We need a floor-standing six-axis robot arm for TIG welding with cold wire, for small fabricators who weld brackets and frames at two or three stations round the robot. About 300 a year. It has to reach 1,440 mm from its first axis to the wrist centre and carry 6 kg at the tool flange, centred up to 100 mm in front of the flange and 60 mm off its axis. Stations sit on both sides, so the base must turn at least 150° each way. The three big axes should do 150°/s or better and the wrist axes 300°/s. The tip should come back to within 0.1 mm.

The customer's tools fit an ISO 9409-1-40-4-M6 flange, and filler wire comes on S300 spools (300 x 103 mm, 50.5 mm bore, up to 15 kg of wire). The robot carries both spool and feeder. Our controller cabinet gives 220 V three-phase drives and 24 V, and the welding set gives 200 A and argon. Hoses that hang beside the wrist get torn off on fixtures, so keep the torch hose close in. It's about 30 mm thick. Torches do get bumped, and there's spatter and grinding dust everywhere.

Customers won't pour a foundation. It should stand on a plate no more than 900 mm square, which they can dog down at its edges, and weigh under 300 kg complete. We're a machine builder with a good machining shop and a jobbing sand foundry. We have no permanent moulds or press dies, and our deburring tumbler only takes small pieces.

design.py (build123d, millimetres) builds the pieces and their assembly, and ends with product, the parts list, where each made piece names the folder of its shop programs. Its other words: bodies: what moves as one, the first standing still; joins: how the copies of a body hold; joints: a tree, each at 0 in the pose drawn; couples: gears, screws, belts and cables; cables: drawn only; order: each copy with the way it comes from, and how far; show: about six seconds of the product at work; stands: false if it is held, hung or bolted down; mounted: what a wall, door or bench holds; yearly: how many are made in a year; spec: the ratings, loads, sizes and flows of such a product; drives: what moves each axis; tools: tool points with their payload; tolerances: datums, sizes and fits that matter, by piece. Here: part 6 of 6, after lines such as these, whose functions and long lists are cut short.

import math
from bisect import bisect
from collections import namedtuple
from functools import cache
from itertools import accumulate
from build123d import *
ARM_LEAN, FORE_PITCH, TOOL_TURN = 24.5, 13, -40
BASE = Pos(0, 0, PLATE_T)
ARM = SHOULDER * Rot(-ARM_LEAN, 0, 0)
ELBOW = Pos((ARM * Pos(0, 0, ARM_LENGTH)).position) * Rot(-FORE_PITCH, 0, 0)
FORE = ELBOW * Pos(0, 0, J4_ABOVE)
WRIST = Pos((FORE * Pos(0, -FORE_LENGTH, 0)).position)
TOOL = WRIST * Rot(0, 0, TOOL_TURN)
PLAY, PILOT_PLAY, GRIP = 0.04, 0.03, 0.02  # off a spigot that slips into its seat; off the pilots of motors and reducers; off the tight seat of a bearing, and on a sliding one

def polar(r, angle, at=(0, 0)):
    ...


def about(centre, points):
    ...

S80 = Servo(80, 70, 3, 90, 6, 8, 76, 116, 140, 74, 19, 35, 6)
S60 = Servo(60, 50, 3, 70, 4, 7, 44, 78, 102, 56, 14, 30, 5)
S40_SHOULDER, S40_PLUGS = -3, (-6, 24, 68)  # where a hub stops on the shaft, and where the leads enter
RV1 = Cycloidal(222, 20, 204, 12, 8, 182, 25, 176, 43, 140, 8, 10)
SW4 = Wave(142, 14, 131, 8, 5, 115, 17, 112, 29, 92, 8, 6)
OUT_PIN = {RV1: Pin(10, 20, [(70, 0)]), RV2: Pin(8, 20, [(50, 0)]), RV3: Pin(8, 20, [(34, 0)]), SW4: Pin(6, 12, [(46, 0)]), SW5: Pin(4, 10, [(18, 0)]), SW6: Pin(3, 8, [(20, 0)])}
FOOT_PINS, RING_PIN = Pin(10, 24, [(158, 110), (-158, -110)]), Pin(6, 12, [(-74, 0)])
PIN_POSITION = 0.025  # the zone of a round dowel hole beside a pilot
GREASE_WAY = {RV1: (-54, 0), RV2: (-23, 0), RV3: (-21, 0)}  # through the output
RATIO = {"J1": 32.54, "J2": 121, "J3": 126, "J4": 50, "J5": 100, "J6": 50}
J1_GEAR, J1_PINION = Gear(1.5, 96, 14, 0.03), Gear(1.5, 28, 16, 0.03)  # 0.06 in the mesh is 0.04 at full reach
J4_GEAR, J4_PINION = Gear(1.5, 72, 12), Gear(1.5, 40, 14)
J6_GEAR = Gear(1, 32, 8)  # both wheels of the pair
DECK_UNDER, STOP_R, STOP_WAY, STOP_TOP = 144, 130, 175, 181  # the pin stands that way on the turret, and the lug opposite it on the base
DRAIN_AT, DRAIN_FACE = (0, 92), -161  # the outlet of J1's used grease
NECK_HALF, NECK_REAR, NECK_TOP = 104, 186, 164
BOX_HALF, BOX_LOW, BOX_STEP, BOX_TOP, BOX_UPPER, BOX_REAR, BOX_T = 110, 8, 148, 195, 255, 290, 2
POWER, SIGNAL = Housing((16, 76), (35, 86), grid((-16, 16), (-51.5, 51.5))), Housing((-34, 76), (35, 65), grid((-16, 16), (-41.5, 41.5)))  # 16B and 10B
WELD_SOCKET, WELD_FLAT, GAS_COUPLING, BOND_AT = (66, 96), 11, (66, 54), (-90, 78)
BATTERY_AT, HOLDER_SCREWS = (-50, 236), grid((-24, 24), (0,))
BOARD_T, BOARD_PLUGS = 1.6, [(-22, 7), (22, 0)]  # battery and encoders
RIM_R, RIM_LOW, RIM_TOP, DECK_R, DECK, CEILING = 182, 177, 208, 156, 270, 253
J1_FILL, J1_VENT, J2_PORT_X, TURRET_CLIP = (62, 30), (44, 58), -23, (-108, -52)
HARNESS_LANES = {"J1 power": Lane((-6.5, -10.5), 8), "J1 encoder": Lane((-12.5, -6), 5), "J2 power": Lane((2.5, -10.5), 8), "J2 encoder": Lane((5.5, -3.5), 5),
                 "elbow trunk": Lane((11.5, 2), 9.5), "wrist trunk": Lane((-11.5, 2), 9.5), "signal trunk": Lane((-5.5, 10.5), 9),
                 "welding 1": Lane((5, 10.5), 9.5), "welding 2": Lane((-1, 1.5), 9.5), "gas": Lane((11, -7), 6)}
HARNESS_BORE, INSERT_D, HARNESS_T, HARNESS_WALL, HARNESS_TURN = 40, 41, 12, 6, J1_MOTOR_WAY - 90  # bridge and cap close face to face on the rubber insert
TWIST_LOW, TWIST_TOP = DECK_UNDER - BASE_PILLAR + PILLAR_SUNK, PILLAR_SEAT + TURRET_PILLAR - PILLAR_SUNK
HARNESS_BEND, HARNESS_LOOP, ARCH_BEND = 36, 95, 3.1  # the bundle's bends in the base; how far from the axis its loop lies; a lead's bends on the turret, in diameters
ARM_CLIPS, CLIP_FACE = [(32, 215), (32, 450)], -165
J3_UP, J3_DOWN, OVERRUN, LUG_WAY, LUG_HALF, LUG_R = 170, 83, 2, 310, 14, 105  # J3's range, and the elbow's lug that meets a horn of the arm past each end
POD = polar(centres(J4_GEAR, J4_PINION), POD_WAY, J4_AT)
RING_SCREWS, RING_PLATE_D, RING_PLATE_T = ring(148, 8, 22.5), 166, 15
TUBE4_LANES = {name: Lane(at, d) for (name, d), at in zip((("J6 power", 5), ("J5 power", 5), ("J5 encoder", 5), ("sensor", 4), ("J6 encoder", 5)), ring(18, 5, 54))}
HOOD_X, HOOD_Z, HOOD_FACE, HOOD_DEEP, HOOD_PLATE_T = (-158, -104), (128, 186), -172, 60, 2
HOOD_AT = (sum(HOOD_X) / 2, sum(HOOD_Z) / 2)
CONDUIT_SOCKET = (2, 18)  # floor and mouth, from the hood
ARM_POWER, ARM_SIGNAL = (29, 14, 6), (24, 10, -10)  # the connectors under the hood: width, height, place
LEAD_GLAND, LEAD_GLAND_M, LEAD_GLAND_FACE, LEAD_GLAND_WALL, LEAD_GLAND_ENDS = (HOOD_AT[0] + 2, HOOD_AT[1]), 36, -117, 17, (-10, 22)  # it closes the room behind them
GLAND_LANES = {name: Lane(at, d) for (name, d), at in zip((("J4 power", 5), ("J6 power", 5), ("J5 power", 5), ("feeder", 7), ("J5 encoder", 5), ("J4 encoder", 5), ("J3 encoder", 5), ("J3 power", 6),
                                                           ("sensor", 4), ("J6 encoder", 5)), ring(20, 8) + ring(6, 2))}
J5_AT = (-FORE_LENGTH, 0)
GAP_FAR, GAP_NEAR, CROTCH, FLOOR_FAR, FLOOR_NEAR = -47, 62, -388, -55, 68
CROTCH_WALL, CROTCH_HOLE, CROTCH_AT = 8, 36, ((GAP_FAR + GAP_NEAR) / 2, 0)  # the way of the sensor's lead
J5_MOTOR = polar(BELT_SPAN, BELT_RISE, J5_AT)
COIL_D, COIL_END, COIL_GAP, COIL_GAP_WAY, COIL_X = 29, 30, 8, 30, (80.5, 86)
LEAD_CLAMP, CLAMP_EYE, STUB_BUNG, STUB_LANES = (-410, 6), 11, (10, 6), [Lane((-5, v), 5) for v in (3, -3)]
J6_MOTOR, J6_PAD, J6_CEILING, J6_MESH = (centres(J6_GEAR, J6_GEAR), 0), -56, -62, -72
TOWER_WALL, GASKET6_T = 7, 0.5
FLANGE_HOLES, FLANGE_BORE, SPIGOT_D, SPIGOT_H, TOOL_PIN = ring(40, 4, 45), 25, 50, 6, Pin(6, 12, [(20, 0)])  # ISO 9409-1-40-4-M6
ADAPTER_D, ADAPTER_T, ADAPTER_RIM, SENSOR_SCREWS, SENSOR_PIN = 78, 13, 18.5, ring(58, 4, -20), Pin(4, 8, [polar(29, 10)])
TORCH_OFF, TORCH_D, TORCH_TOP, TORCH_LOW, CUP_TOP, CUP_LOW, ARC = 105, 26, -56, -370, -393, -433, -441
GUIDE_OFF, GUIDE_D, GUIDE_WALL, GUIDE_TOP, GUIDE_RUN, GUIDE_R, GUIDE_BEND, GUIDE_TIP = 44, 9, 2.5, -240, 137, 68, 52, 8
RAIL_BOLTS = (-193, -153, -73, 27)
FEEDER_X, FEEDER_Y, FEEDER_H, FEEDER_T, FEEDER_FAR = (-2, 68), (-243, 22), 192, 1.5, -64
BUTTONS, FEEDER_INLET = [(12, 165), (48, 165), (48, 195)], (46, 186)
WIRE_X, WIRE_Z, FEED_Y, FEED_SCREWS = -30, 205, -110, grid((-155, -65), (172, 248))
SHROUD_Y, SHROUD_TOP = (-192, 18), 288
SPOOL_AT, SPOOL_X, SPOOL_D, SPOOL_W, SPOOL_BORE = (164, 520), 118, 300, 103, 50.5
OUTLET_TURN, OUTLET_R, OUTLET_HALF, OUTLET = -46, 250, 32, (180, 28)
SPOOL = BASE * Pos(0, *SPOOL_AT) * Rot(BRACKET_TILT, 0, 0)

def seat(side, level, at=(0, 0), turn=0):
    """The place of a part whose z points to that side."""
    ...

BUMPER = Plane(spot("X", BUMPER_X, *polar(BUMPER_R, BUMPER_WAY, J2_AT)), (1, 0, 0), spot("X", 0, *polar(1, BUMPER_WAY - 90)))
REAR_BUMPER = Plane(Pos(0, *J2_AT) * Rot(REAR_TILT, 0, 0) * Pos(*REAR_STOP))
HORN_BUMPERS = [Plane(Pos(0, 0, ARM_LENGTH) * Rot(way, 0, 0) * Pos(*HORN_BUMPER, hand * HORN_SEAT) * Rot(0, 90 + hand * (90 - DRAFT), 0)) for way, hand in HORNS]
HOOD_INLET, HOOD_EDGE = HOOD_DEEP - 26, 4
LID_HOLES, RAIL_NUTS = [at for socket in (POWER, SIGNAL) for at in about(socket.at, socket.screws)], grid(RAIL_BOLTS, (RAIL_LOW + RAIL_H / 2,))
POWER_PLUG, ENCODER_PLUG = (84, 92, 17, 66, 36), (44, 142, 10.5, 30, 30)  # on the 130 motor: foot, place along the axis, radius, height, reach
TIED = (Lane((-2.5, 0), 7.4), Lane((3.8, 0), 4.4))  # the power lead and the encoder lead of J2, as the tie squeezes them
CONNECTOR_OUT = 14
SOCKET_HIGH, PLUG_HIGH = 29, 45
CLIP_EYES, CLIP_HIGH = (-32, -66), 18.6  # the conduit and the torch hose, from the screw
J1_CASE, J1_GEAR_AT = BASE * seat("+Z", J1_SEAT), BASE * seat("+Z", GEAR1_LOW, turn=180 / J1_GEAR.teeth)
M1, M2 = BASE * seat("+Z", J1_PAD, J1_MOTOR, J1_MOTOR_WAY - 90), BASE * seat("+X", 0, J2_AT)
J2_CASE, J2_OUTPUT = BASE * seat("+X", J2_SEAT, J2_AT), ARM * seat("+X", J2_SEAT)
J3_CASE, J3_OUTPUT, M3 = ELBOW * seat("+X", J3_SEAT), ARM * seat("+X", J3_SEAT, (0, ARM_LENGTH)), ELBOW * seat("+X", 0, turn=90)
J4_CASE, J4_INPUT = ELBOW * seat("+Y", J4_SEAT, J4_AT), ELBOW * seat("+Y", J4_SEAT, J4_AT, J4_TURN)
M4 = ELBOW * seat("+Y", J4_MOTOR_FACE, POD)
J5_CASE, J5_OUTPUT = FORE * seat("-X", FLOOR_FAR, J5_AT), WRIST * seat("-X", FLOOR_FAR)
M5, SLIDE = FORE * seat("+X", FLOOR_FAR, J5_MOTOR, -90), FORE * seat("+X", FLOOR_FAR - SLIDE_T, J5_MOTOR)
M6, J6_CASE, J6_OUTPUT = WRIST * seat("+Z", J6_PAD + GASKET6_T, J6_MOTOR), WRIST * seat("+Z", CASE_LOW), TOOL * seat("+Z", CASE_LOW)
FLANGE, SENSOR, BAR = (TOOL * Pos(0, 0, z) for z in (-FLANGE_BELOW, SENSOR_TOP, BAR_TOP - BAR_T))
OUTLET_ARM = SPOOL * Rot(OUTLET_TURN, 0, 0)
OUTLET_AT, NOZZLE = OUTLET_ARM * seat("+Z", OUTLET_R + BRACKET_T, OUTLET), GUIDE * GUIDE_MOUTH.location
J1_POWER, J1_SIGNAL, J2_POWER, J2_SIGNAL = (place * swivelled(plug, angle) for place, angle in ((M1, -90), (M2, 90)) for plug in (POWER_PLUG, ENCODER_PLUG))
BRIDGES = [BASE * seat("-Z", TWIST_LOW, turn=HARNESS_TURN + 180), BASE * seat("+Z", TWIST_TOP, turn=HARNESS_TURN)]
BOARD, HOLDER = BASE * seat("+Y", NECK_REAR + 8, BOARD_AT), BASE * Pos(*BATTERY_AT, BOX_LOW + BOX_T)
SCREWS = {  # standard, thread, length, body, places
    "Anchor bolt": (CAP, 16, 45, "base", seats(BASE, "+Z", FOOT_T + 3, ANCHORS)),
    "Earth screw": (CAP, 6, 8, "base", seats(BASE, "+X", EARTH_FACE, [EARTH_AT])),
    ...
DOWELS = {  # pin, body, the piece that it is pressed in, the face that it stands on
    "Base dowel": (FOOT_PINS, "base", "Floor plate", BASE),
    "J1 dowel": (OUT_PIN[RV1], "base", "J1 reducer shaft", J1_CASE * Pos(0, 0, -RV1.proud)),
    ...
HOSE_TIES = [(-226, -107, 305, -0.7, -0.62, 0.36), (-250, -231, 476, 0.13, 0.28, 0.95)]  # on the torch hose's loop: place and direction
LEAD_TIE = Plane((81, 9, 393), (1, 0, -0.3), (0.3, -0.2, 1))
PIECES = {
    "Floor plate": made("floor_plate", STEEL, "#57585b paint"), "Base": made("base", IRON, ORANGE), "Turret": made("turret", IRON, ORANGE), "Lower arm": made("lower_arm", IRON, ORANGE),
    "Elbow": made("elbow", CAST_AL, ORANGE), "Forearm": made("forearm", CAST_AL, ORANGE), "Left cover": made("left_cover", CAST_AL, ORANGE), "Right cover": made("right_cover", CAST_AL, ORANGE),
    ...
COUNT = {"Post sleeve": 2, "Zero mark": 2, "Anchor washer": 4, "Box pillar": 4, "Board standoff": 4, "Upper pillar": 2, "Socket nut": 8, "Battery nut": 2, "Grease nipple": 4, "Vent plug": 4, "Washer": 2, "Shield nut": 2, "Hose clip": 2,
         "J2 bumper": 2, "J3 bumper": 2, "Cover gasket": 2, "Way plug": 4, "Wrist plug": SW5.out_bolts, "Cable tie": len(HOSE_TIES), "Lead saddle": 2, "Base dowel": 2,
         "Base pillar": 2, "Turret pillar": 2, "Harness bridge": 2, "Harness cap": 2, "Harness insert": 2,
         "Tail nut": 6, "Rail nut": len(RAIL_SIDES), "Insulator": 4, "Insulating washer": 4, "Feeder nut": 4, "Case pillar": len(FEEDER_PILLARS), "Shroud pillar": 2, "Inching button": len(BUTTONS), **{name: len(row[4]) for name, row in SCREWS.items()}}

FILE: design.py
def copies(*names):
    """All copies of these pieces; a name with a number stands for itself."""
    return [copy for name in names for copy in ([f"{name}-{k + 1}" for k in range(COUNT.get(name, 1))] if name in PIECES else [name])]


def motor(joint, rotor=False):
    return [name for name in (f"{joint} {part}" for part in ("stator", "brake", "encoder", "power plug", "encoder plug", "plugs") + ("rotor",) * rotor) if name in PIECES]


def gearing(joint):
    return [name for name in PIECES if name.startswith((f"{joint} reducer", f"{joint} wave"))]


BODIES = {
    "base": ["Floor plate", "Plate sign", "Base", "Anchor washer", "J1 cable tube", "J1 reducer shaft", "Connector box", "Box lid", "Rating plate", "Box pillar", "Board standoff", "Battery board", "Battery", "Socket", "Supply plug",
             "Tube O-ring", "Battery holder", "Battery nut", "Socket nut", "Welding socket", "Welding socket nut", "Gas coupling", "Coupling nut",
             "Signal socket", "Signal plug", "Upper pillar", "Seam sealer", "Lid gasket", "J1 face O-ring", "Hollow O-ring", "Drain tail", "Drain outlet",
             "Base pillar", "Harness bridge-1", "Harness cap-1", "Harness insert-1"],
    "turret": ["Turret", "J1 reducer case", "J1 O-ring", "J1 seal", *motor("J1"), "J2 reducer case", "J2 O-ring", "J2 seal", *motor("J2"), "Cable guard", "J2 bumper", "Zero mark-1", "Grease nipple-1", "Grease nipple-2",
               "Vent plug-1", "Vent plug-2", "Cable bush", "Motor gasket", "Hose clip-2", "Spool post", "Post sleeve", "Washer", "Spool bracket", "Spindle", "Hub sleeve", "Spool shield", "Shield nut", "Conduit holder", "Holder nut",
               "Hub washer", "J1 stop pin", "J1 stop sleeve", "J2 seal ring", "Crest plug", "Hose coupling", "Cable tie", "Lead tie",
               "Turret pillar", "Harness bridge-2", "Harness cap-2", "Harness insert-2"],
    "J1 input": ["J1 reducer input", "J1 gear"], "J1 rotor": ["J1 rotor", "J1 pinion"], "J2 rotor": ["J2 rotor", "J2 input gear"], "spool": ["Hub drum", "Hub nut", "Spool", "Filler wire"],
    "lower arm": ["Lower arm", "J2 reducer output", "J3 reducer output", "Hose clip-1", "Upper clip-1", "J3 bumper", "J2 face O-ring", "J3 face O-ring"],
    "elbow": ["Elbow", "J3 reducer case", "J3 O-ring", "J3 seal", *motor("J3"), "J4 reducer case", "J4 motor carrier", "Pinion bearing outer", *motor("J4"), "J4 seal", "Grease nipple-3", "Zero mark-2", "Lead clip", "Cable hood", "Conduit gland",
              "Riser", "Rail", "Deck", "Tail", "Hose rest", "Tail nut", "Insulator", "Feeder nut", "Feeder floor", "Feeder case", "Feeder side", "Feeder shroud", "Case pillar", "Shroud pillar", "Feed unit",
              "Inching button", "Feeder gland", "Gland nut", "Rail nut", "Insulating washer", "J4 O-ring", "Carrier O-ring", "Grease nipple-4", "Vent plug-3", "Vent plug-4",
              "Hood plate", "Arm power connector", "Arm signal connector", "Lead saddle", "Lead gland", "J4 gasket"],
    "J3 rotor": ["J3 rotor", "J3 input gear"], "J4 input": ["J4 wave generator", "J4 gear"], "J4 rotor": ["J4 rotor", "J4 pinion", "Pinion bearing inner"], "feed roll": ["Feed roll"],
    "forearm": ["Forearm", "J4 reducer output", "J4 output plate", "J4 cable tube", "Tube grommet", "Left cover", "Right cover", "J5 reducer case", "Motor plate", "Belt", *motor("J5"), "Wrist bearing outer",
                "J4 face O-ring", "Tube bung", "Cover gasket", "Crotch bung", "Way plug", "Zero plug", "Lead clamp"],
    "J5 input": ["J5 wave generator", "Reducer pulley", "Pulley washer"], "J5 rotor": ["J5 rotor", "Pulley-1"],
    "wrist": ["Wrist", "J5 reducer output", "Stub axle", "Stub bung", "Wrist plug", "Wrist bearing inner", "Wrist liner", "Ear cap", *motor("J6"), "J6 reducer case", "J6 gasket", "Gear plate", "Grease plug"],
    "J6 input": ["J6 wave generator", "J6 gear"], "J6 rotor": ["J6 rotor", "J6 pinion"],
    "tool": ["Tool flange", "J6 reducer output", "Sensor adapter", "Collision sensor", "Sensor boot", "Sensor stud", "Torch bar", "Torch bush", "Torch", "Torch insulator", "Gas cup", "Electrode", "Torch sleeve",
             "Clamp cap", "Clamp back", "Wire guide", "Guide nut", "Guide ferrule", "Wire nozzle"]}


def where(frame, *point):
    return [round(v, 3) for v in (frame * Pos(*point)).position]


def toward(frame, *way, by=1):
    return [round(v * by, 6) for v in ((frame * Pos(*way)).position - frame.position).normalized()]


def hinge(name, on, moves, frame, axis=(0, 0, 1), **more):
    return {"name": name, "type": "hinge", "on": on, "moves": moves, "at": where(frame, 0, 0, 0), "axis": toward(frame, *axis), **more}


def unit_couple(follows, joint, first, second):
    return {"follows": follows, "drive": joint, "ratio": -RATIO[joint], "between": copies(first, second), "unit": True}


def gear_couple(joint, gear, pinion):
    return {"follows": f"{joint} rotor", "drive": f"{joint} input", "ratio": -gear.teeth / pinion.teeth, "between": copies(f"{joint} pinion", f"{joint} gear")}


def drive(joint, rated, peak, speed):
    return {"joint": joint, "by": copies(f"{joint} stator", f"{joint} rotor"), "rated": rated, "peak": peak, "speed": speed, "brake": True}


def true_to_pilot(face, pilot, *holes):
    """A drawing's note: the pilot and the dowel holes, each given as (pin, level), hold their places from the seating face and the pilot."""
    return {"general": "ISO 2768-mK", "datums": [list(face), list(pilot)],
            "features": [{"at": list(pilot), "position": PIN_POSITION}, *({"at": [*pin.points[0], z], "size": "H7", "position": PIN_POSITION} for pin, z in holes)]}


def put(names, frame, way, travel):
    return {"put": copies(*names) if isinstance(names, list) else copies(names), "from": toward(frame, *way), "travel": travel}


def drive_in(*names):
    """Screws go in along their own axes; those that point the same way make one step."""
    steps = {}
    for name in names:
        for copy, at in zip(copies(name), SCREWS[name][4]):
            way = toward(at, 0, 0, 1)
            steps.setdefault((name, *way), {"put": [], "from": way, "travel": SCREWS[name][2] + 1})["put"].append(copy)
    return list(steps.values())


def group(name, *steps):
    return {"group": name, "steps": list(steps)}


def first(*names):
    return {"put": copies(*names)}


X, Y, Z, NX, NY, NZ = (1, 0, 0), (0, 1, 0), (0, 0, 1), (-1, 0, 0), (0, -1, 0), (0, 0, -1)
ORDER = [
    first("Floor plate"), put("Plate sign", BASE, Z, 10), put("Base dowel", BASE, Z, 15),
    group("J1 reducer", first(*gearing("J1")), {"put": copies("J1 O-ring"), "from": Z, "travel": 40}, put("J1 gear", BASE, Z, 20), *drive_in("J1 gear screw"), put("J1 dowel", BASE, NZ, 12)),
    group("J1 stop", first("J1 stop pin"), put("J1 stop sleeve", BASE, NZ, 20)),
    group("base", first("Base"), put(["J1 face O-ring", "Hollow O-ring"], BASE, Z, 30), put("Drain tail", BASE, NZ, 20), put("Drain outlet", BASE, NX, 30), *drive_in("Base plug")),
    group("J1 tube", first("J1 cable tube"), put("Tube O-ring", BASE, Z, 110)),
    # The leads are threaded through the J1 tube while the pedestal is open below; each clamp is closed on them in the open, and then screwed to its pillars
    *(group(f"{link.lower()} clamp", first(f"Harness bridge-{k}"), put(f"Harness insert-{k}", at, NY, 25), put(f"Harness cap-{k}", at, NY, 25), *drive_in(f"{link} harness screw"))
      for k, link, at in zip((1, 2), ("Base", "Turret"), BRIDGES)),
    group("pedestal", first("Turret"), put("@J1 reducer", BASE, NZ, 100), *drive_in("J1 case screw"), put("@base", BASE, NZ, 60), *drive_in("J1 output screw"),
          put("@J1 tube", BASE, NZ, 300), *drive_in("J1 tube screw"), put("J1 seal", BASE, Z, 30), put("Cable bush", BASE, Z, 20), put("@J1 stop", BASE, Z, 112), *drive_in("Stop screw", "Turret plug"),
          put("Base pillar", BASE, NZ, 160), put("@base clamp", BASE, NZ, 80), *drive_in("Base bridge screw"),
          put("Turret pillar", BASE, Z, 20), put("@turret clamp", BASE, Z, 40), *drive_in("Turret bridge screw")),
    put("@pedestal", BASE, Z, 60), put("Anchor washer", BASE, Z, 40), *drive_in("Anchor bolt", "Earth screw"),
    group("box", first("Connector box"), {"put": copies("Seam sealer"), "in_place": "poured"}, put("Upper pillar", BASE, Y, 80), *drive_in("Pillar screw"),
          put("Board standoff", BASE, NY, 12), put("Battery board", BASE, Y, 110), *drive_in("Board screw"), put("Battery holder", BASE, Y, 80),
          *drive_in("Holder screw"), put("Battery nut", BASE, Z, 12), put("Battery", BASE, Y, 100), put("Rating plate", BASE, X, 10), put("Lid gasket", BASE, Y, 50)),
    put("@box", BASE, Y, 40), put("Box pillar", BASE, Y, 120), *drive_in("Bond screw"),
    group("lid", first("Box lid"), put(["Socket", "Signal socket", "Welding socket", "Gas coupling"], BASE, Y, 30), *drive_in("Socket screw"), put(["Socket nut", "Welding socket nut", "Coupling nut"], BASE, NY, 25)),
    put("@lid", BASE, Y, 60), *drive_in("Lid screw"), put(["Supply plug", "Signal plug"], BASE, Y, 30),
    group("J1 motor", first(*motor("J1", True)), put("J1 pinion", M1, NZ, 45), *drive_in("J1 pinion screw")),
    put("Motor gasket", BASE, Z, 20), put("@J1 motor", BASE, Z, 320), *drive_in("J1 motor screw"), put("Cable guard", BASE, Z, 80), *drive_in("Guard screw"), put(["Grease nipple-1", "Vent plug-2", "Vent plug-1", "Zero mark-1"], BASE, Z, 20),
    put("Grease nipple-2", BASE, Y, 12), put("Hose clip-2", BASE, NX, 60), *drive_in("Turret clip screw"), put("Hose coupling", BASE, NX, 60),
    put("J2 bumper-1", BUMPER.location, Z, 20), put("J2 bumper-2", REAR_BUMPER.location, Z, 20), put("Crest plug", BASE, X, 10),
    group("J2 reducer", first(*gearing("J2")), put("J2 O-ring", BASE, X, 40), put("J2 dowel", BASE, NX, 12)),
    put("@J2 reducer", BASE, NX, 70), *drive_in("J2 case screw"), put("J2 seal ring", BASE, X, 30), put("J2 seal", BASE, X, 30),
    group("J2 motor", first(*motor("J2", True)), put("J2 input gear", M2, NZ, 45), *drive_in("J2 input screw")),
    put("@J2 motor", BASE, X, 200), *drive_in("J2 motor screw"),
    group("lower arm", first("Lower arm"), put(["J2 face O-ring", "J3 face O-ring"], BASE, X, 40), *(put(copy, ARM * face.location, Z, 20) for copy, face in zip(copies("J3 bumper"), HORN_BUMPERS))),
    put("@lower arm", BASE, NX, 60), *drive_in("J2 output screw", "Drain plug"), put(["Hose clip-1", "Upper clip-1"], BASE, NX, 20), *drive_in("Clip screw"),
    group("J3 reducer", first(*gearing("J3")), put("J3 O-ring", BASE, X, 40), put("J3 dowel", BASE, NX, 12)),
    group("J3 motor", first(*motor("J3", True)), put("J3 input gear", M3, NZ, 40), *drive_in("J3 input screw")),
    group("J4 reducer", first(*gearing("J4")), put("J4 gear", FORE, Y, 35), *drive_in("J4 gear screw"), put("J4 O-ring", FORE, Y, 50)),
    group("J4 pinion", first("J4 pinion"), put(["Pinion bearing inner", "Pinion bearing outer"], FORE, Y, 100)),
    group("J4 motor", first("J4 motor carrier"), put("Carrier O-ring", FORE, NY, 80), put("@J4 pinion", FORE, NY, 100), put("J4 gasket", FORE, Y, 10), put(motor("J4", True), FORE, Y, 40), *drive_in("J4 motor screw", "J4 pinion screw")),
    group("J4 output", first("J4 output plate"), put("J4 dowel", FORE, Y, 12), put("J4 cable tube", FORE, NY, 160), put(["Ring dowel", "Tube bung"], FORE, NY, 15), put("J4 face O-ring", FORE, Y, 140)),
    group("elbow", first("Elbow"), put("@J3 reducer", BASE, NX, 70), *drive_in("J3 case screw"), put("J3 seal", BASE, X, 60), put("@J3 motor", BASE, X, 130), *drive_in("J3 motor screw"),
          put("@J4 reducer", FORE, NY, 100), *drive_in("J4 case screw"), put("@J4 motor", FORE, Y, 140), *drive_in("Carrier screw"), put("@J4 output", FORE, NY, 160), *drive_in("J4 output screw"),
          put(["J4 seal", "Vent plug-4"], FORE, Y, 20), put("Tube grommet", FORE, Y, 15), put(["Grease nipple-3", "Grease nipple-4", "Vent plug-3", "Lead clip"], BASE, X, 20), put("Zero mark-2", FORE, NZ, 8)),
    put("@elbow", BASE, X, 120), *drive_in("J3 output screw"),
    group("J5 motor", first(*motor("J5", True)), put("Motor plate", BASE, NX, 30), *drive_in("J5 motor screw"), put("Pulley-1", BASE, NX, 25), *drive_in("Motor pulley screw")),
    group("J5 reducer", first(*gearing("J5")), put("Reducer pulley", BASE, NX, 25), put("Pulley washer", BASE, NX, 5), *drive_in("Reducer pulley screw")),
    group("wrist", first("Wrist"), put("J5 dowel", BASE, NX, 10), put("Wrist liner", BASE, Z, 110), *drive_in("Liner screw")),
    group("stub", first("Stub axle"), put(["Wrist bearing inner", "Wrist bearing outer"], BASE, NX, 20)),
    group("J6 reducer", first("Gear plate"), put("Gear plate dowel", BASE, Z, 8), put(gearing("J6"), BASE, Z, 20), *drive_in("J6 case screw"), put("J6 gear", BASE, Z, 25), *drive_in("J6 gear screw")),
    group("forearm", first("Forearm"), *drive_in("Tine plug"), put("@wrist", FORE, NY, 120), put("@J5 reducer", BASE, NX, 50), *drive_in("J5 case screw"),
          {"put": copies("J5 output screw"), "path": [[24, 0, 0], [0, 0, 90]]}, put("@stub", BASE, X, 30), *drive_in("Stub screw"), put("Stub bung", BASE, X, 26),
          put("Wrist plug", BASE, NX, 6), put(["Lead clamp", "Zero plug"], BASE, X, 26), *drive_in("Lead clamp screw"), put("Crotch bung", FORE, NY, 12),
          put("J6 gasket", BASE, Z, 110),  # the J6 leads are drawn in through the stub now, and plugged on from above once the motor is in
          put(motor("J6", True), BASE, Z, 130), *drive_in("J6 motor screw"), put("Ear cap", BASE, Z, 20), *drive_in("Cap screw"), put("J6 pinion", BASE, NZ, 60), *drive_in("J6 pinion screw"),
          put("@J6 reducer", BASE, NZ, 60), *drive_in("Gear plate screw"), put("Grease plug", BASE, X, 15)),
    put("@forearm", FORE, NY, 60),
    *({"put": [copy], "path": [toward(FORE, *NY, by=32), toward(FORE, x, 0, z, by=90)]} for copy, (x, z) in zip(copies("Ring screw"), RING_SCREWS)),
    put(["Way plug-1", "Way plug-2"], FORE, NY, 20), put(["Way plug-3", "Way plug-4"], FORE, Y, 16),
    put("@J5 motor", BASE, NX, 130), *drive_in("Motor plate screw"),
    {"put": copies("Belt"), "in_place": "wound"},  # the endless belt is slipped over the flanges with the motor plate slid forward, then tensioned by it
    put("Lead gland", FORE, Y, 15), put("Hood plate", FORE, NY, 20), put(["Arm power connector", "Arm signal connector"], FORE, NY, 20),
    put("Cover gasket-1", BASE, X, 30), put("Left cover", BASE, X, 30), put("Cover gasket-2", BASE, NX, 30), put("Right cover", BASE, NX, 30), *drive_in("Cover screw"),
    put("Cable hood", FORE, NY, 40), *drive_in("Hood screw"), put("Conduit gland", FORE, NZ, 20),
    group("adapter", first("Sensor adapter"), put("Tool dowel", BASE, Z, 15), put("Sensor dowel", BASE, NZ, 6)),
    group("flange", first("Tool flange"), put("J6 dowel", BASE, Z, 12)),
    put("@flange", BASE, NZ, 20), *drive_in("Flange screw"), put("@adapter", BASE, NZ, 20), *drive_in("Adapter screw"),
    put(["Collision sensor", "Sensor boot", "Sensor stud"], BASE, NZ, 20), *drive_in("Sensor screw"), put("Torch bar", BASE, NZ, 30), put("Torch bush", BASE, Z, 25),
    put(["Torch", "Torch insulator", "Gas cup", "Electrode"], BASE, NZ, 230), *drive_in("Bar screw", "Torch screw"), put("Torch sleeve", BASE, Z, 170),
    group("guide", first("Wire guide"), put(["Guide nut", "Guide ferrule"], BASE, Z, 20), put("Wire nozzle", NOZZLE, Z, 8)),
    put("Clamp back", TOOL, NX, 30), put("@guide", TOOL, X, 40), put("Clamp cap", TOOL, X, 30), *drive_in("Clamp screw"),
    group("rail", first("Rail"), put(copies("Rail nut")[:len(RAIL_BOLTS)], BASE, NX, 10), put(copies("Rail nut")[len(RAIL_BOLTS):], BASE, X, 10),
          put("Tail", FORE, NZ, 20), put("Hose rest", FORE, Z, 30), *drive_in("Tail screw"), put("Tail nut", FORE, NZ, 12)),
    put("Riser", FORE, Z, 30), put("@rail", FORE, Z, 30), *drive_in("Riser screw"),
    group("feeder", first("Deck"), put("Insulator", FORE, Z, 10), put("Feeder floor", FORE, Z, 10), put("Feeder case", FORE, Z, 10), put("Insulating washer", FORE, NZ, 10), *drive_in("Feeder bolt"), put(["Feeder nut-1", "Feeder nut-2"], FORE, Z, 220),
          {"put": ["Feeder nut-3", "Feeder nut-4"], "path": [toward(FORE, *Z, by=12), [60, 0, 0]]},
          put("Lead saddle", FORE, Y, 8), *drive_in("Saddle screw"), put("Inching button", FORE, NY, 25), put("Feeder gland", FORE, Y, 15), put("Gland nut", FORE, NY, 12), put(["Feed unit", "Feed roll"], BASE, NX, 80), *drive_in("Feed unit screw"),
          put("Case pillar", BASE, X, 75), put("Shroud pillar", BASE, NX, 70), *drive_in("Case screw"), put("Feeder side", BASE, X, 20), put("Feeder shroud", BASE, NX, 75), *drive_in("Side screw", "Stay screw")),
    put("@feeder", FORE, Z, 30), *drive_in("Deck screw"),
    group("spool stand", first("Spool post"), put("Post sleeve", BASE, NZ, 60), put("Spool bracket", BASE, NX, 110), put("Spindle", BASE, X, 30), *drive_in("Spindle bolt"), put("Spool shield", BASE, X, 130), *drive_in("Shield screw"),
          put("Shield nut", SPOOL, Z, 15), put("Conduit holder", OUTLET_ARM, Z, 30), put("Holder nut", OUTLET_ARM, NZ, 25)),
    put("@spool stand", BASE, X, 100), put(["Hub sleeve", "Hub drum"], BASE, X, 130), put(["Washer", "Hub washer"], BASE, X, 10), *drive_in("Post bolt", "Hub bolt"),
    group("spool", first("Spool"), {"put": copies("Filler wire"), "in_place": "wound"}),
    put("@spool", BASE, X, 130), put("Hub nut", BASE, X, 25), {"put": copies("Cable tie", "Lead tie"), "in_place": "tied"}]

FRAMES = {"base": BASE, "turret": BASE, "lower arm": ARM, "elbow": ELBOW, "feeder": FORE, "forearm": FORE, "wrist": WRIST, "tool": TOOL}


def cable(d, finish, *legs):
    """Legs are (body, point, point, ...) in that body's frame; a point of six numbers also gives the direction there."""
    marks = [("elbow" if body == "feeder" else body, Vector(where(FRAMES[body], *p[:3])), toward(FRAMES[body], *p[3:]) if len(p) > 3 else None) for body, *points in legs for p in points]
    through = []
    for k, (body, at, way) in enumerate(marks):
        before, after = marks[max(k - 1, 0)][1], marks[min(k + 1, len(marks) - 1)][1]
        mean = sum(((b - a).normalized() for a, b in ((before, at), (at, after)) if (b - a).length), Vector())
        through.append([body, list(at), way or [round(v, 4) for v in mean.normalized()]])
    return {"d": d, "finish": finish, "through": through}


def routed(r, *corners):
    """The points of a lead that runs straight from corner to corner, with bends of radius r; a corner's fourth number is a radius of its own."""
    line, points = [Vector(*c[:3]) for c in corners], [corners[0]]
    for before, p, after, corner in zip(line, line[1:], line[2:], corners[1:]):
        a, b = (p - before).normalized(), (after - p).normalized()
        bend, angle, inward = corner[3] if len(corner) > 3 else r, math.radians(a.get_angle(b)), (b - a * a.dot(b)).normalized()
        steps = math.ceil(angle / math.radians(31))
        for turn in (angle * k / steps for k in range(steps + 1)):
            at = p + (a * (math.sin(turn) - math.tan(angle / 2)) + inward * (1 - math.cos(turn))) * bend
            if min(math.dist(at, points[-1][:3]), math.dist(at, corners[-1])) > 1:
                points.append((*at, *(a * math.cos(turn) + inward * math.sin(turn))))
    return points[1:]


def through_j1(name, finish, at, fan, *onward, dz=0, deep=16):
    """A lead from its fitting on the lid: through the window, down into the bundle between the two y of fan, once round the base's floor so that the lid comes off,
    straight up its lane from clamp to clamp, and onward on the turret."""
    ((u, v), d), x, z, under = HARNESS_LANES[name], at[0], at[1] + dz, TWIST_LOW - HARNESS_T
    window, out, low = (x * 0.7, 180, z), HARNESS_LOOP - u, under - HARNESS_BEND - v
    loop = routed(HARNESS_BEND, window, (window[0], fan[0], z), (out, fan[1], low), (out, -out, low), (u, -out, low), (u, v, low, under - low), (u, v, under))
    return cable(d, finish, ("base", (x, BOX_REAR - deep, z, *NY), (*window, *NY), *loop, (u, v, under, *Z), (u, v, TWIST_LOW, *Z)),
                 ("turret", (u, v, TWIST_TOP, *Z), (u, v, TWIST_TOP + HARNESS_T, *Z), *onward))


def arch(name, high, *corners):
    """From the turret's clamp up to that height, and on round these corners to a point with its direction."""
    (u, v), d = HARNESS_LANES[name]
    return *routed(math.ceil(ARCH_BEND * d), (u, v, TWIST_TOP + HARNESS_T), (u, v, high), *corners[:-1], corners[-1][:3]), corners[-1]


def plug_end(place, plug):
    foot, along, _, high, reach = plug
    return (*where(BASE.inverse() * place, 0, foot + high, along + reach), *toward(place, *NZ))


def board_plug(k, *way):
    return *where(BASE.inverse() * BOARD, *BOARD_PLUGS[k], BOARD_T + 7), *way


def clip_point(k, eye):
    return CLIP_FACE - CLIP_HIGH, ARM_CLIPS[k][0] + CLIP_EYES[eye], ARM_CLIPS[k][1], *Z


def turret_eye(eye, aside=0, before=0, up=0):
    return TURRET_CLIP[0] + before, TURRET_CLIP[1] + CLIP_EYES[eye] + aside, DECK + CLIP_HIGH + up, *NX


def run_in(x, end):
    """The last corner of a lead, in line with its end at the turret's clip."""
    return (x, *end[1:3]), end


def tied(k):
    return *LEAD_TIE.from_local_coords(TIED[k].at), *LEAD_TIE.z_dir


def from_hood(name, connector, u, v=0):
    """From the back of a connector under the hood, out through its own hole in the gland."""
    x, z = about(LEAD_GLAND, [GLAND_LANES[name].at])[0]
    back = HOOD_AT[0] + u, HOOD_FACE - HOOD_PLATE_T + CONNECTOR_OUT, HOOD_AT[1] + connector[2] + v, *Y
    return "elbow", back, *((x, LEAD_GLAND_FACE + end, z, *Y) for end in LEAD_GLAND_ENDS)


def to_hood(connector, dy):
    """From the conduit's gland to a connector under the hood."""
    return "elbow", (HOOD_IN[0], HOOD_IN[1] + dy, HOOD_Z[0] - CONDUIT_SOCKET[0], *Z), (HOOD_AT[0], HOOD_FACE - HOOD_PLATE_T - CONNECTOR_OUT, HOOD_AT[1] + connector[2], *Y)


def through_j4(name):
    """Round the back of the elbow and through the J4 tube, whose length takes the twist, to its own hole in the tube's bung."""
    u, v = TUBE4_LANES[name].at
    return ("feeder", (u - 104, u - 24, v - 24), (u - 44, u + 8, v - 6, *X), (u, -40, v, *NY)), ("forearm", (u, -185, v, *NY), (u, -204, v, *NY))


def to_j5(side):
    x, y, z = S40_PLUGS
    return "forearm", (-20, -268, 10 + side), (-26, -302, 36 + side), (FLOOR_FAR + z, J5_MOTOR[0] + y, J5_MOTOR[1] - x + side, *X)


def to_j6(k):
    """Through the clamp, along the left tine in a slack wave, round the drum and through the stub's bung to the plugs.
    From the clamp on, the cores lie loose in a braided sleeve, so that they take the small bends."""
    x, y, z = S40_PLUGS
    lane, side, r = COIL_X[k], (3, -3)[k], COIL_D / 2 + 2.5
    eye = LEAD_CLAMP[1] + CLAMP_EYE
    coil = [(lane, *polar(r, a), 0, *polar(1, a + 90)) for a in (130, 185, 240, 295)]
    inward = [[(81, 15, -9), (83, 16, 1.5), (82.5, 5, 7.5), (77, -4, 4)], [(86.5, 15, -9), (88.5, 15, 4), (87.5, 2, 7), (80, -5, -1)]][k]
    return (("forearm", (18, -284, side - 6), (58, -316, side, 1, -0.4, 0), (lane, -362, 6 + side), (lane, LEAD_CLAMP[0] + 6, eye, *NY), (lane, LEAD_CLAMP[0] - 6, eye, *NY),
             (lane, -474, 46, *NY), (lane, -542, 10, *NY), (lane, -606, 32, *NY), (lane, J5_AT[0] + 14, r, *NY), (lane, J5_AT[0], r, *NY)),
            ("wrist", *coil, *inward, (70, -5, side, *NX), (64, -5, side, *NX), (55.5, 11, side, *Y), (42, 31, 1 + side, -1, 0.15, 0.1),
             (J6_MOTOR[0] + x + side, y, J6_PAD + GASKET6_T + z, -0.5, -0.3, 1)))


def battery_lead(dy):
    return BATTERY_AT[0], BATTERY_AT[1] + dy, BOX_LOW + BOX_T + 17, *Z


BOND, EARTH_LEAD = (BOND_AT[0], NECK_REAR + BOX_T + 5, BOND_AT[1]), "#b5c22e plastic"
SLEEVE, CONDUIT, LEAD = "#3b3c3f rubber", "#2f4a38 rubber", "#303133 rubber"
HOOD_IN = (HOOD_AT[0], HOOD_FACE - HOOD_PLATE_T - HOOD_INLET)
TORCH_HEAD = (0, -TORCH_OFF, TORCH_TOP, *NZ)
TORCH_LOOP = ("forearm", (-10, -560, -16)), ("wrist", (-11.5, 48, -14), (-11.5, 0, 18), (0, -50, 70), (-21, -83, 104), (-51, -99, 103), (-79, -103, 72))  # the sensor's lead shares the hose's sleeve

# Supply, all from the controller's cabinet and the welding set (both left out, with their fuses and the gas valve) through the box lid:
# - power socket, on its nine 40 A poles: the drives of J1, 8 A (24 A peak), and J2, 11 A (33 A), on 1.5 mm2, and of J3, 4 A (12 A), on 0.75 mm2, all 220 V three-phase;
#   on 21 of its 29 10 A poles: the drives of J4, 1.6 A (5 A), and of J5 and J6, 1 A (3 A), on 0.3 mm2;
#   six brake outputs, 24 V, 3 A in all; the cabinet's stop circuit drops drives and brakes together;
#   earth, to each motor in its lead, and by the bond screw to base, box and lid, on bare metal;
# - signal socket: six encoder links of three screened pairs each (data; 5 V, 1 A in all; 3.6 V from the battery, through the diodes and the fuse of the battery board);
#   feeder motor and its three buttons, 24 V 2 A, and the collision sensor's contact, 24 V;
# - welding socket, 200 A on two leads of 16 mm2 in parallel, each in an earthed braid, and gas coupling, argon 15 l/min: they run to the hose coupling on the turret, where the torch hose plugs in.
# Every motor has a power lead (phases, earth, brake) and a screened encoder lead. Those of J1 and J2 come straight from the sockets.
# All leads through J1 are torsion-rated robot cable or hose with PUR jackets. Between the clamps they are greased, and lie parallel at J1's zero.
# Each is clamped with the slack that full twist takes up, 3 mm at the rim of the bundle; they are drawn straight
# Two power trunks of 12 cores (J3 and J4; J5 and J6) and a signal trunk of 16 pairs share the conduit (bore 26) to the two connectors under the cable hood; their jackets end in the conduit's gland.
# The power connector carries only the motors of J3 to J6: J3's phases take two poles each, and a row of earths and empty poles parts the phases from the brakes.
# Encoders, sensor and feeder use 32 of the signal connector's 36 poles. All ten leads leave the shut room behind the connectors through one gland, which grips them.
# The conduit hangs free for 680 mm between the lower clip and its gland; with bends of three diameters it needs 613 at most, at the stretched arm.
# The torch hose stays outside the arm, free from its last clip to the fork. It wraps round the fork long before J6's limits, so a program with this torch turns J6 less.
CABLES = [
    cable(14, "black rubber", ("base", (POWER.at[0], BOX_REAR + SOCKET_HIGH + PLUG_HIGH, 88, *Y), (16, 422, 64), (14, 452, 20), (-14, 482, -6), (-90, 500, -11, *NX))),
    cable(10, "black rubber", ("base", (SIGNAL.at[0], BOX_REAR + SOCKET_HIGH + PLUG_HIGH, 80, *Y), (-36, 410, 58), (-42, 436, 18), (-66, 462, -8), (-130, 478, -13, *NX))),
    cable(8, "white plastic", ("base", (*GREASE_WAY[RV1], DECK_UNDER - 18, *NZ), (-90, *DRAIN_AT, *NX), (DRAIN_FACE + 24, *DRAIN_AT, *NX))),
    cable(3, "red plastic", ("base", battery_lead(0), (-66, 232, 80), (-50, 228, 136), board_plug(0, *NY))),
    cable(3, "black plastic", ("base", battery_lead(16), (-70, 238, 80), (-52, 234, 138), (*board_plug(0)[:2], board_plug(0)[2] + 2.5, *NY))),
    cable(3, "#3f9a55 plastic", ("base", board_plug(1, *Y), (30, 228, 140), (4, 206, 128), (-24, 226, 112), (SIGNAL.at[0], BOX_REAR - 16, 110, *Y))),
    cable(4, EARTH_LEAD, ("base", (POWER.at[0], BOX_REAR - 16, 40, *NY), (0, 214, 38), (-40, 212, 46), (-76, 250, 56), (-96, 236, 72), (*BOND, *NY))),
    cable(4, EARTH_LEAD, ("base", (*BOND, *Y), (-84, 222, 100), (-64, 206, 126), (-56, 236, 132), (LID_HOLES[5][0], BOX_REAR - 8, LID_HOLES[5][1], *Y))),
    through_j1("J1 power", "#e9a21c rubber", POWER.at, (160, -30), *arch("J1 power", 411, (-110, -2, 393)), (-160, 14, 378), (-214, 108, 370), plug_end(J1_POWER, POWER_PLUG), dz=24),
    through_j1("J1 encoder", "#3f9a55 rubber", SIGNAL.at, (150, 0), *arch("J1 encoder", 392, (-60, 8, 412)), (-130, 36, 414), (-152, 84, 417), plug_end(J1_SIGNAL, ENCODER_PLUG), dz=14),
    through_j1("J2 power", "#e9a21c rubber", POWER.at, (120, -30), *arch("J2 power", 421, (69, -41, 399), (10, -22, 332), (64, 8, 322), tied(0)),
               (86, -18, 488), (90, -59, 556), plug_end(J2_POWER, POWER_PLUG), dz=6),
    through_j1("J2 encoder", "#3f9a55 rubber", SIGNAL.at, (160, 50), *arch("J2 encoder", 403, (31, -26, 395), (51, 12, 317), (74, 15, 333), tied(1)),
               (112, -10, 476), (130, -53, 514), plug_end(J2_SIGNAL, ENCODER_PLUG), dz=-18),
    through_j1("elbow trunk", LEAD, POWER.at, (120, 40), *arch("elbow trunk", 405, (73, -17, 416), (65, -13, 338), *run_in(-39, turret_eye(1, 5))), dz=-8),
    through_j1("wrist trunk", LEAD, POWER.at, (140, 110), *arch("wrist trunk", 418, (43, -20, 445), (61, -26, 341), *run_in(-25, turret_eye(1, -5))), dz=-22),
    through_j1("signal trunk", "#3f9a55 rubber", SIGNAL.at, (150, 80), *arch("signal trunk", 406, (65, 32, 419), (44, -31, 341), *run_in(-99, turret_eye(1, up=8)))),
    cable(31, CONDUIT, ("turret", turret_eye(1), (-166, -140, 312), (-188, -186, 366), (-190, -216, 424), (-190, -208, 492)), ("lower arm", clip_point(0, 0), (-188, 10, 265), (-223, 82, 402), (-220, 69, 481)),
          ("elbow", (-203, 0, -44), (-167, -154, -6), (-149, -195, 36), *((*HOOD_IN, HOOD_Z[0] - end, *Z) for end in CONDUIT_SOCKET[::-1]))),
    cable(9, LEAD, to_hood(ARM_POWER, -5)),
    cable(6, "#3f9a55 rubber", to_hood(ARM_SIGNAL, 4)),
    through_j1("welding 1", LEAD, WELD_SOCKET, (160, 60), *arch("welding 1", 426, (71, 1, 396), (47, -16, 327), *run_in(-28, turret_eye(0, 3.5, 30, 5.5))), dz=-5.5, deep=22),
    through_j1("welding 2", LEAD, WELD_SOCKET, (120, 60), *arch("welding 2", 427, (83, -19, 413), (60, -34, 317), *run_in(-26, turret_eye(0, -5.5, 30))), dz=5.5, deep=22),
    through_j1("gas", "#2c5fa8 rubber", GAS_COUPLING, (130, -20), *arch("gas", 399, (55, -16, 398), (33, -25, 337), *run_in(-25, turret_eye(0, -4.5, 30, 8.5))), deep=22),
    cable(30, SLEEVE, ("turret", turret_eye(0, 0, -30), (-174, -85, 291), HOSE_TIES[0], (-245, -154, 331), (-250, -210, 373), (-250, -238, 424), HOSE_TIES[1], (-235, -206, 529), (-213, -162, 588)),
          ("lower arm", clip_point(0, 1), clip_point(1, 1)), ("elbow", (-232, -22, -40), (-238, -31, 66), (-226, -40, 178), (-186, -108, 274)), ("feeder", (-122, -226, 112)),
          ("forearm", (-55, -340, 110), (-16, -416, 90), (-4, -482, 30)), *TORCH_LOOP, ("tool", (-8, -TORCH_OFF - 10, 5), TORCH_HEAD)),
    cable(6, LEAD, from_hood("J3 power", ARM_POWER, 11, -3), ("elbow", (-116, -62, 138), (-70, -40, 124), (10, -44, 104), (44, -45, 94), (54, -45, 69, *NZ), (62, -66, 30), (64, -S80.flange / 2 - 13, 0, *Y))),
    cable(5, LEAD, from_hood("J3 encoder", ARM_SIGNAL, 4), ("elbow", (-120, -62, 132), (-70, -42, 117), (10, -50, 100), (46, -54, 92), (72, -60, 62), (90, -64, 24), (94, -S80.flange / 2 - 9, 0, *Y))),
    cable(5, LEAD, from_hood("J4 power", ARM_POWER, 10, 3), ("elbow", (-112, -60, 146), (-72, -32, 124), (10, -37, 104), (44, -38, 94), (54, -38, 69, *NZ), (68, -12, 48), (72, 26, 62), (POD[0], 38, POD[1] - S60.flange / 2 - 13, *Z))),
    cable(5, LEAD, from_hood("J4 encoder", ARM_SIGNAL, -3, -2), ("elbow", (-126, -58, 136), (-72, -33, 117), (10, -30, 100), (48, -28, 94), (68, -8, 62), (76, 44, 68), (POD[0], 64, POD[1] - S60.flange / 2 - 9, *Z))),
    cable(5, LEAD, from_hood("J5 power", ARM_POWER, -3, 3), *through_j4("J5 power"), to_j5(2.6)),
    cable(5, LEAD, from_hood("J5 encoder", ARM_SIGNAL, -9, -3), *through_j4("J5 encoder"), to_j5(-2.6)),
    cable(5, LEAD, from_hood("J6 power", ARM_POWER, 4, 3), *through_j4("J6 power"), *to_j6(0)),
    cable(5, LEAD, from_hood("J6 encoder", ARM_SIGNAL, -2, 2), *through_j4("J6 encoder"), *to_j6(1)),
    cable(4, "#55575a rubber", from_hood("sensor", ARM_SIGNAL, 8, 2), *through_j4("sensor"), ("forearm", *((CROTCH_AT[0], y, CROTCH_AT[1], *NY) for y in (CROTCH + CROTCH_WALL, CROTCH - 4)), (-2, -480, -8)), *TORCH_LOOP,
          ("tool", (-17, -TORCH_OFF - 10, 5), (-21, -TORCH_OFF, TORCH_TOP), (-28, -TORCH_OFF + 2, -200), (-34, -84, -244), (-26, -60, -246), (-8, -48, -210), (6, -24, -182, 0, 1, 0.5))),
    cable(7, LEAD, from_hood("feeder", ARM_SIGNAL, -8, 3), ("elbow", (-132, -20, 230), (-80, 40, 350)), ("feeder", (0, 78, 176), (FEEDER_INLET[0], FEEDER_Y[1] + 20, FEEDER_INLET[1], *NY), (FEEDER_INLET[0], FEED_Y + 22, WIRE_Z - 15, *NY))),
    *(cable(2, colour, ("feeder", (x + side, FEEDER_Y[0] + 18, z, *Y), (x / 2 + 18 + side, FEED_Y - 70, z + 8), (36 + x / 4 + side, FEED_Y - 22, WIRE_Z - 15, *Y)))
      for x, z in BUTTONS for side, colour in ((-2, "red plastic"), (2, "black plastic"))),
    cable(1, "copper", ("turret", where(BASE.inverse() * OUTLET_ARM, OUTLET[0], 96, 24), (*where(BASE.inverse() * OUTLET_AT, 0, 0, -22), *toward(OUTLET_ARM, *Z)))),
    cable(7, LEAD, ("turret", (*where(BASE.inverse() * OUTLET_AT, 0, 0, 52), *toward(OUTLET_ARM, *Z)), (140, 608, 711), (70, 836, 724), (0, 1002, 756), (-50, 1016, 848), (-60, 848, 995), (-50, 645, 1132)),
          ("feeder", (-36, 316, 162), (WIRE_X, 170, 200), (WIRE_X, SHROUD_Y[1] + 22, WIRE_Z, *NY))),
    cable(13, SLEEVE, ("feeder", (WIRE_X, SHROUD_Y[0] - 14, WIRE_Z, *NY), (-30, -352, 219), (-40, -526, 276)), ("wrist", (-55, 42, 268), (-70, -86, 219), (-85, -149, 124), (-95, -159, 7)),
          ("tool", (0, -TORCH_OFF - GUIDE_OFF - 18, -95), (0, -TORCH_OFF - GUIDE_OFF, GUIDE_TOP + 38, *NZ)))]

product = {
    "name": "Six-axis TIG welding robot", "yearly": 300, "pieces": PIECES,
    "bodies": {body: copies(*names, *(name for name, row in SCREWS.items() if row[3] == body), *(name for name, row in DOWELS.items() if row[1] == body)) for body, names in BODIES.items()},
    "joins": [["J1 seal-1", "Turret-1", "press"], ["J2 seal-1", "J2 seal ring-1", "press"], ["J2 seal ring-1", "Turret-1", "press"], ["J3 seal-1", "Elbow-1", "press"], ["J4 seal-1", "Elbow-1", "press"],
              ["J4 cable tube-1", "J4 output plate-1", "press"], ["Pinion bearing inner-1", "J4 pinion-1", "press"], ["Pinion bearing outer-1", "J4 motor carrier-1", "press"],
              ["Wrist bearing inner-1", "Stub axle-1", "press"], ["Spool bracket-1", "Spool post-1", "weld"],  # MAG fillets
              ["Rating plate-1", "Connector box-1", "glue"], ["Plate sign-1", "Floor plate-1", "glue"], ["Battery-1", "Battery holder-1", "clamp"], ["Zero mark-1", "Turret-1", "glue"], ["Zero mark-2", "Elbow-1", "glue"],
              ["Lead clip-1", "Elbow-1", "glue"], ["Stub bung-1", "Stub axle-1", "press"], ["Cable bush-1", "Turret-1", "press"], *[[copy, "Rail-1", "press"] for copy in copies("Rail nut")],
              ["Supply plug-1", "Socket-1", "press"], ["Signal plug-1", "Signal socket-1", "press"],  # they are pushed on and locked by levers
              *[[copy, f"{row[2]}-1", "press"] for name, row in DOWELS.items() for copy in copies(name)], ["J1 stop sleeve-1", "J1 stop pin-1", "press"],
              *[[copy, "J4 cable tube-1", "press"] for copy in copies("Tube grommet", "Tube bung")], *[[copy, "Wrist-1", "press"] for copy in copies("Wrist plug")],
              *[[copy, "Forearm-1", "press"] for copy in copies("Crotch bung", "Way plug", "Zero plug")], *[[copy, "Connector box-1", "glue"] for copy in copies("Seam sealer", "Lid gasket")],
              *[[copy, "Hood plate-1", "snap"] for copy in copies("Arm power connector", "Arm signal connector")], ["Hose coupling-1", "Hose clip-2", "clamp"], ["Torch bush-1", "Torch-1", "clamp"],
              ["Torch sleeve-1", "Torch-1", "press"],  # it is wrapped round and closed by a strap
              ["Filler wire-1", "Spool-1", "linked"], ["Guide nut-1", "Wire guide-1", "crimp"],
              *[[copy, "Connector box-1", "press"] for copy in copies("Board standoff")], *[[copy, "Feeder case-1", "snap"] for copy in copies("Inching button")],
              ["Clamp cap-1", "Torch-1", "clamp"], ["Clamp cap-1", "Wire guide-1", "clamp"], *[[f"Harness cap-{k}", f"Harness insert-{k}", "clamp"] for k in (1, 2)]],
    "joints": [
        hinge("J1", "base", "turret", J1_CASE, range=[-165, 165]),
        hinge("J2", "turret", "lower arm", J2_CASE, range=[ARM_LEAN - 75, ARM_LEAN + 135]),
        hinge("J3", "lower arm", "elbow", J3_CASE, NZ, range=[ARM_LEAN - FORE_PITCH - J3_DOWN, ARM_LEAN - FORE_PITCH + J3_UP]),
        hinge("J4", "elbow", "forearm", J4_CASE, NZ, range=[-180, 180]),
        hinge("J5", "forearm", "wrist", J5_CASE, range=[90 + FORE_PITCH - 130, 90 + FORE_PITCH + 130]),
        hinge("J6", "wrist", "tool", J6_CASE, range=[-360 - TOOL_TURN, 360 - TOOL_TURN]),
        hinge("J1 input", "turret", "J1 input", J1_CASE * Pos(0, 0, 17)), hinge("J1 rotor", "turret", "J1 rotor", M1), hinge("J2 rotor", "turret", "J2 rotor", M2), hinge("J3 rotor", "elbow", "J3 rotor", M3),
        hinge("J4 input", "elbow", "J4 input", J4_CASE), hinge("J4 rotor", "elbow", "J4 rotor", M4), hinge("J5 input", "forearm", "J5 input", J5_CASE, NZ), hinge("J5 rotor", "forearm", "J5 rotor", M5),
        hinge("J6 input", "wrist", "J6 input", J6_CASE), hinge("J6 rotor", "wrist", "J6 rotor", M6),
        hinge("feed", "elbow", "feed roll", FORE * seat("+X", WIRE_X, (FEED_Y, WIRE_Z - 15))), hinge("spool", "turret", "spool", SPOOL * seat("+X", SPOOL_X + SPOOL_W / 2), holds_by=["Hub drum-1", "Hub sleeve-1"])],
    "couples": [
        unit_couple("J1 input", "J1", "J1 reducer input", "J1 reducer shaft"), gear_couple("J1", J1_GEAR, J1_PINION),
        unit_couple("J2 rotor", "J2", "J2 input gear", "J2 reducer output"), unit_couple("J3 rotor", "J3", "J3 input gear", "J3 reducer output"),
        unit_couple("J4 input", "J4", "J4 wave generator", "J4 reducer output"), gear_couple("J4", J4_GEAR, J4_PINION),
        unit_couple("J5 input", "J5", "J5 wave generator", "J5 reducer output"), {"follows": "J5 rotor", "drive": "J5 input", "between": ["Pulley-1", "Reducer pulley-1"], "belt": "Belt-1"},
        unit_couple("J6 input", "J6", "J6 wave generator", "J6 reducer output"), gear_couple("J6", J6_GEAR, J6_GEAR)],
    # Rated: motor torque (4.77, 6.37, 2.39, 0.64, 0.32 and 0.32 N m at 3,000 rpm, three times that at peak) x ratio x efficiency (0.8 cycloidal, 0.7 strain wave),
    # and no more than the reducer bears. At full speed the motors run at 3,250, 3,530, 3,890, 4,950, 6,000 and 5,000 rpm.
    "drives": [drive("J1", 415, 1200, 175), drive("J2", 600, 1500, 175), drive("J3", 240, 612, 185), drive("J4", 40, 120, 330), drive("J5", 22, 54, 360), drive("J6", 11, 33, 600),
               {"joint": "feed", "by": ["Feed unit-1", "Feed roll-1"], "rated": 3, "peak": 6, "speed": 400}],
    "tools": [{"on": "Tool flange-1", "at": where(FLANGE, 0, 0, 0), "payload_kg": 6}],
    "cables": CABLES, "order": ORDER,
    "tolerances": {"Tool flange": true_to_pilot((0, 15, 0), (0, (SPIGOT_D - PILOT_PLAY) / 2, SPIGOT_H / 2), (TOOL_PIN, 3)),
                   "Sensor adapter": true_to_pilot((0, 15, ADAPTER_T), (0, SPIGOT_D / 2, ADAPTER_T + 2), (TOOL_PIN, ADAPTER_T - 3)),
                   "J4 output plate": true_to_pilot((0, 38, RING_PLATE_T - 3), (0, SW4.out / 2, RING_PLATE_T - 2), (OUT_PIN[SW4], 8), (RING_PIN, 3))},
    "stands": False, "mounted": ["Floor plate-1"],  # at rest it stands by its weight; for work at speed the plate is dogged to the floor at its edges
    "show": [{"move": {"J1": -35, "J2": 50, "J3": 0, "J4": 0, "J5": 50, "J6": 40}, "seconds": 1.6},
             {"move": {"J1": 35, "J2": 56, "J3": 8, "J4": 25, "J5": 45, "J6": -40, "feed": 720, "spool": 110}, "seconds": 2.6, "steady": True},
             {"move": {"J1": 130, "J2": 20, "J3": 25, "J4": -40, "J5": 80, "J6": 60}, "seconds": 1.3},
             {"move": {"J1": 0, "J2": 0, "J3": 0, "J4": 0, "J5": 0, "J6": 0}, "seconds": 1.5}],
    "spec": {"grams": 280000, "volts": 220, "mates": [["Tool flange-1", "PCD 40"]]}}
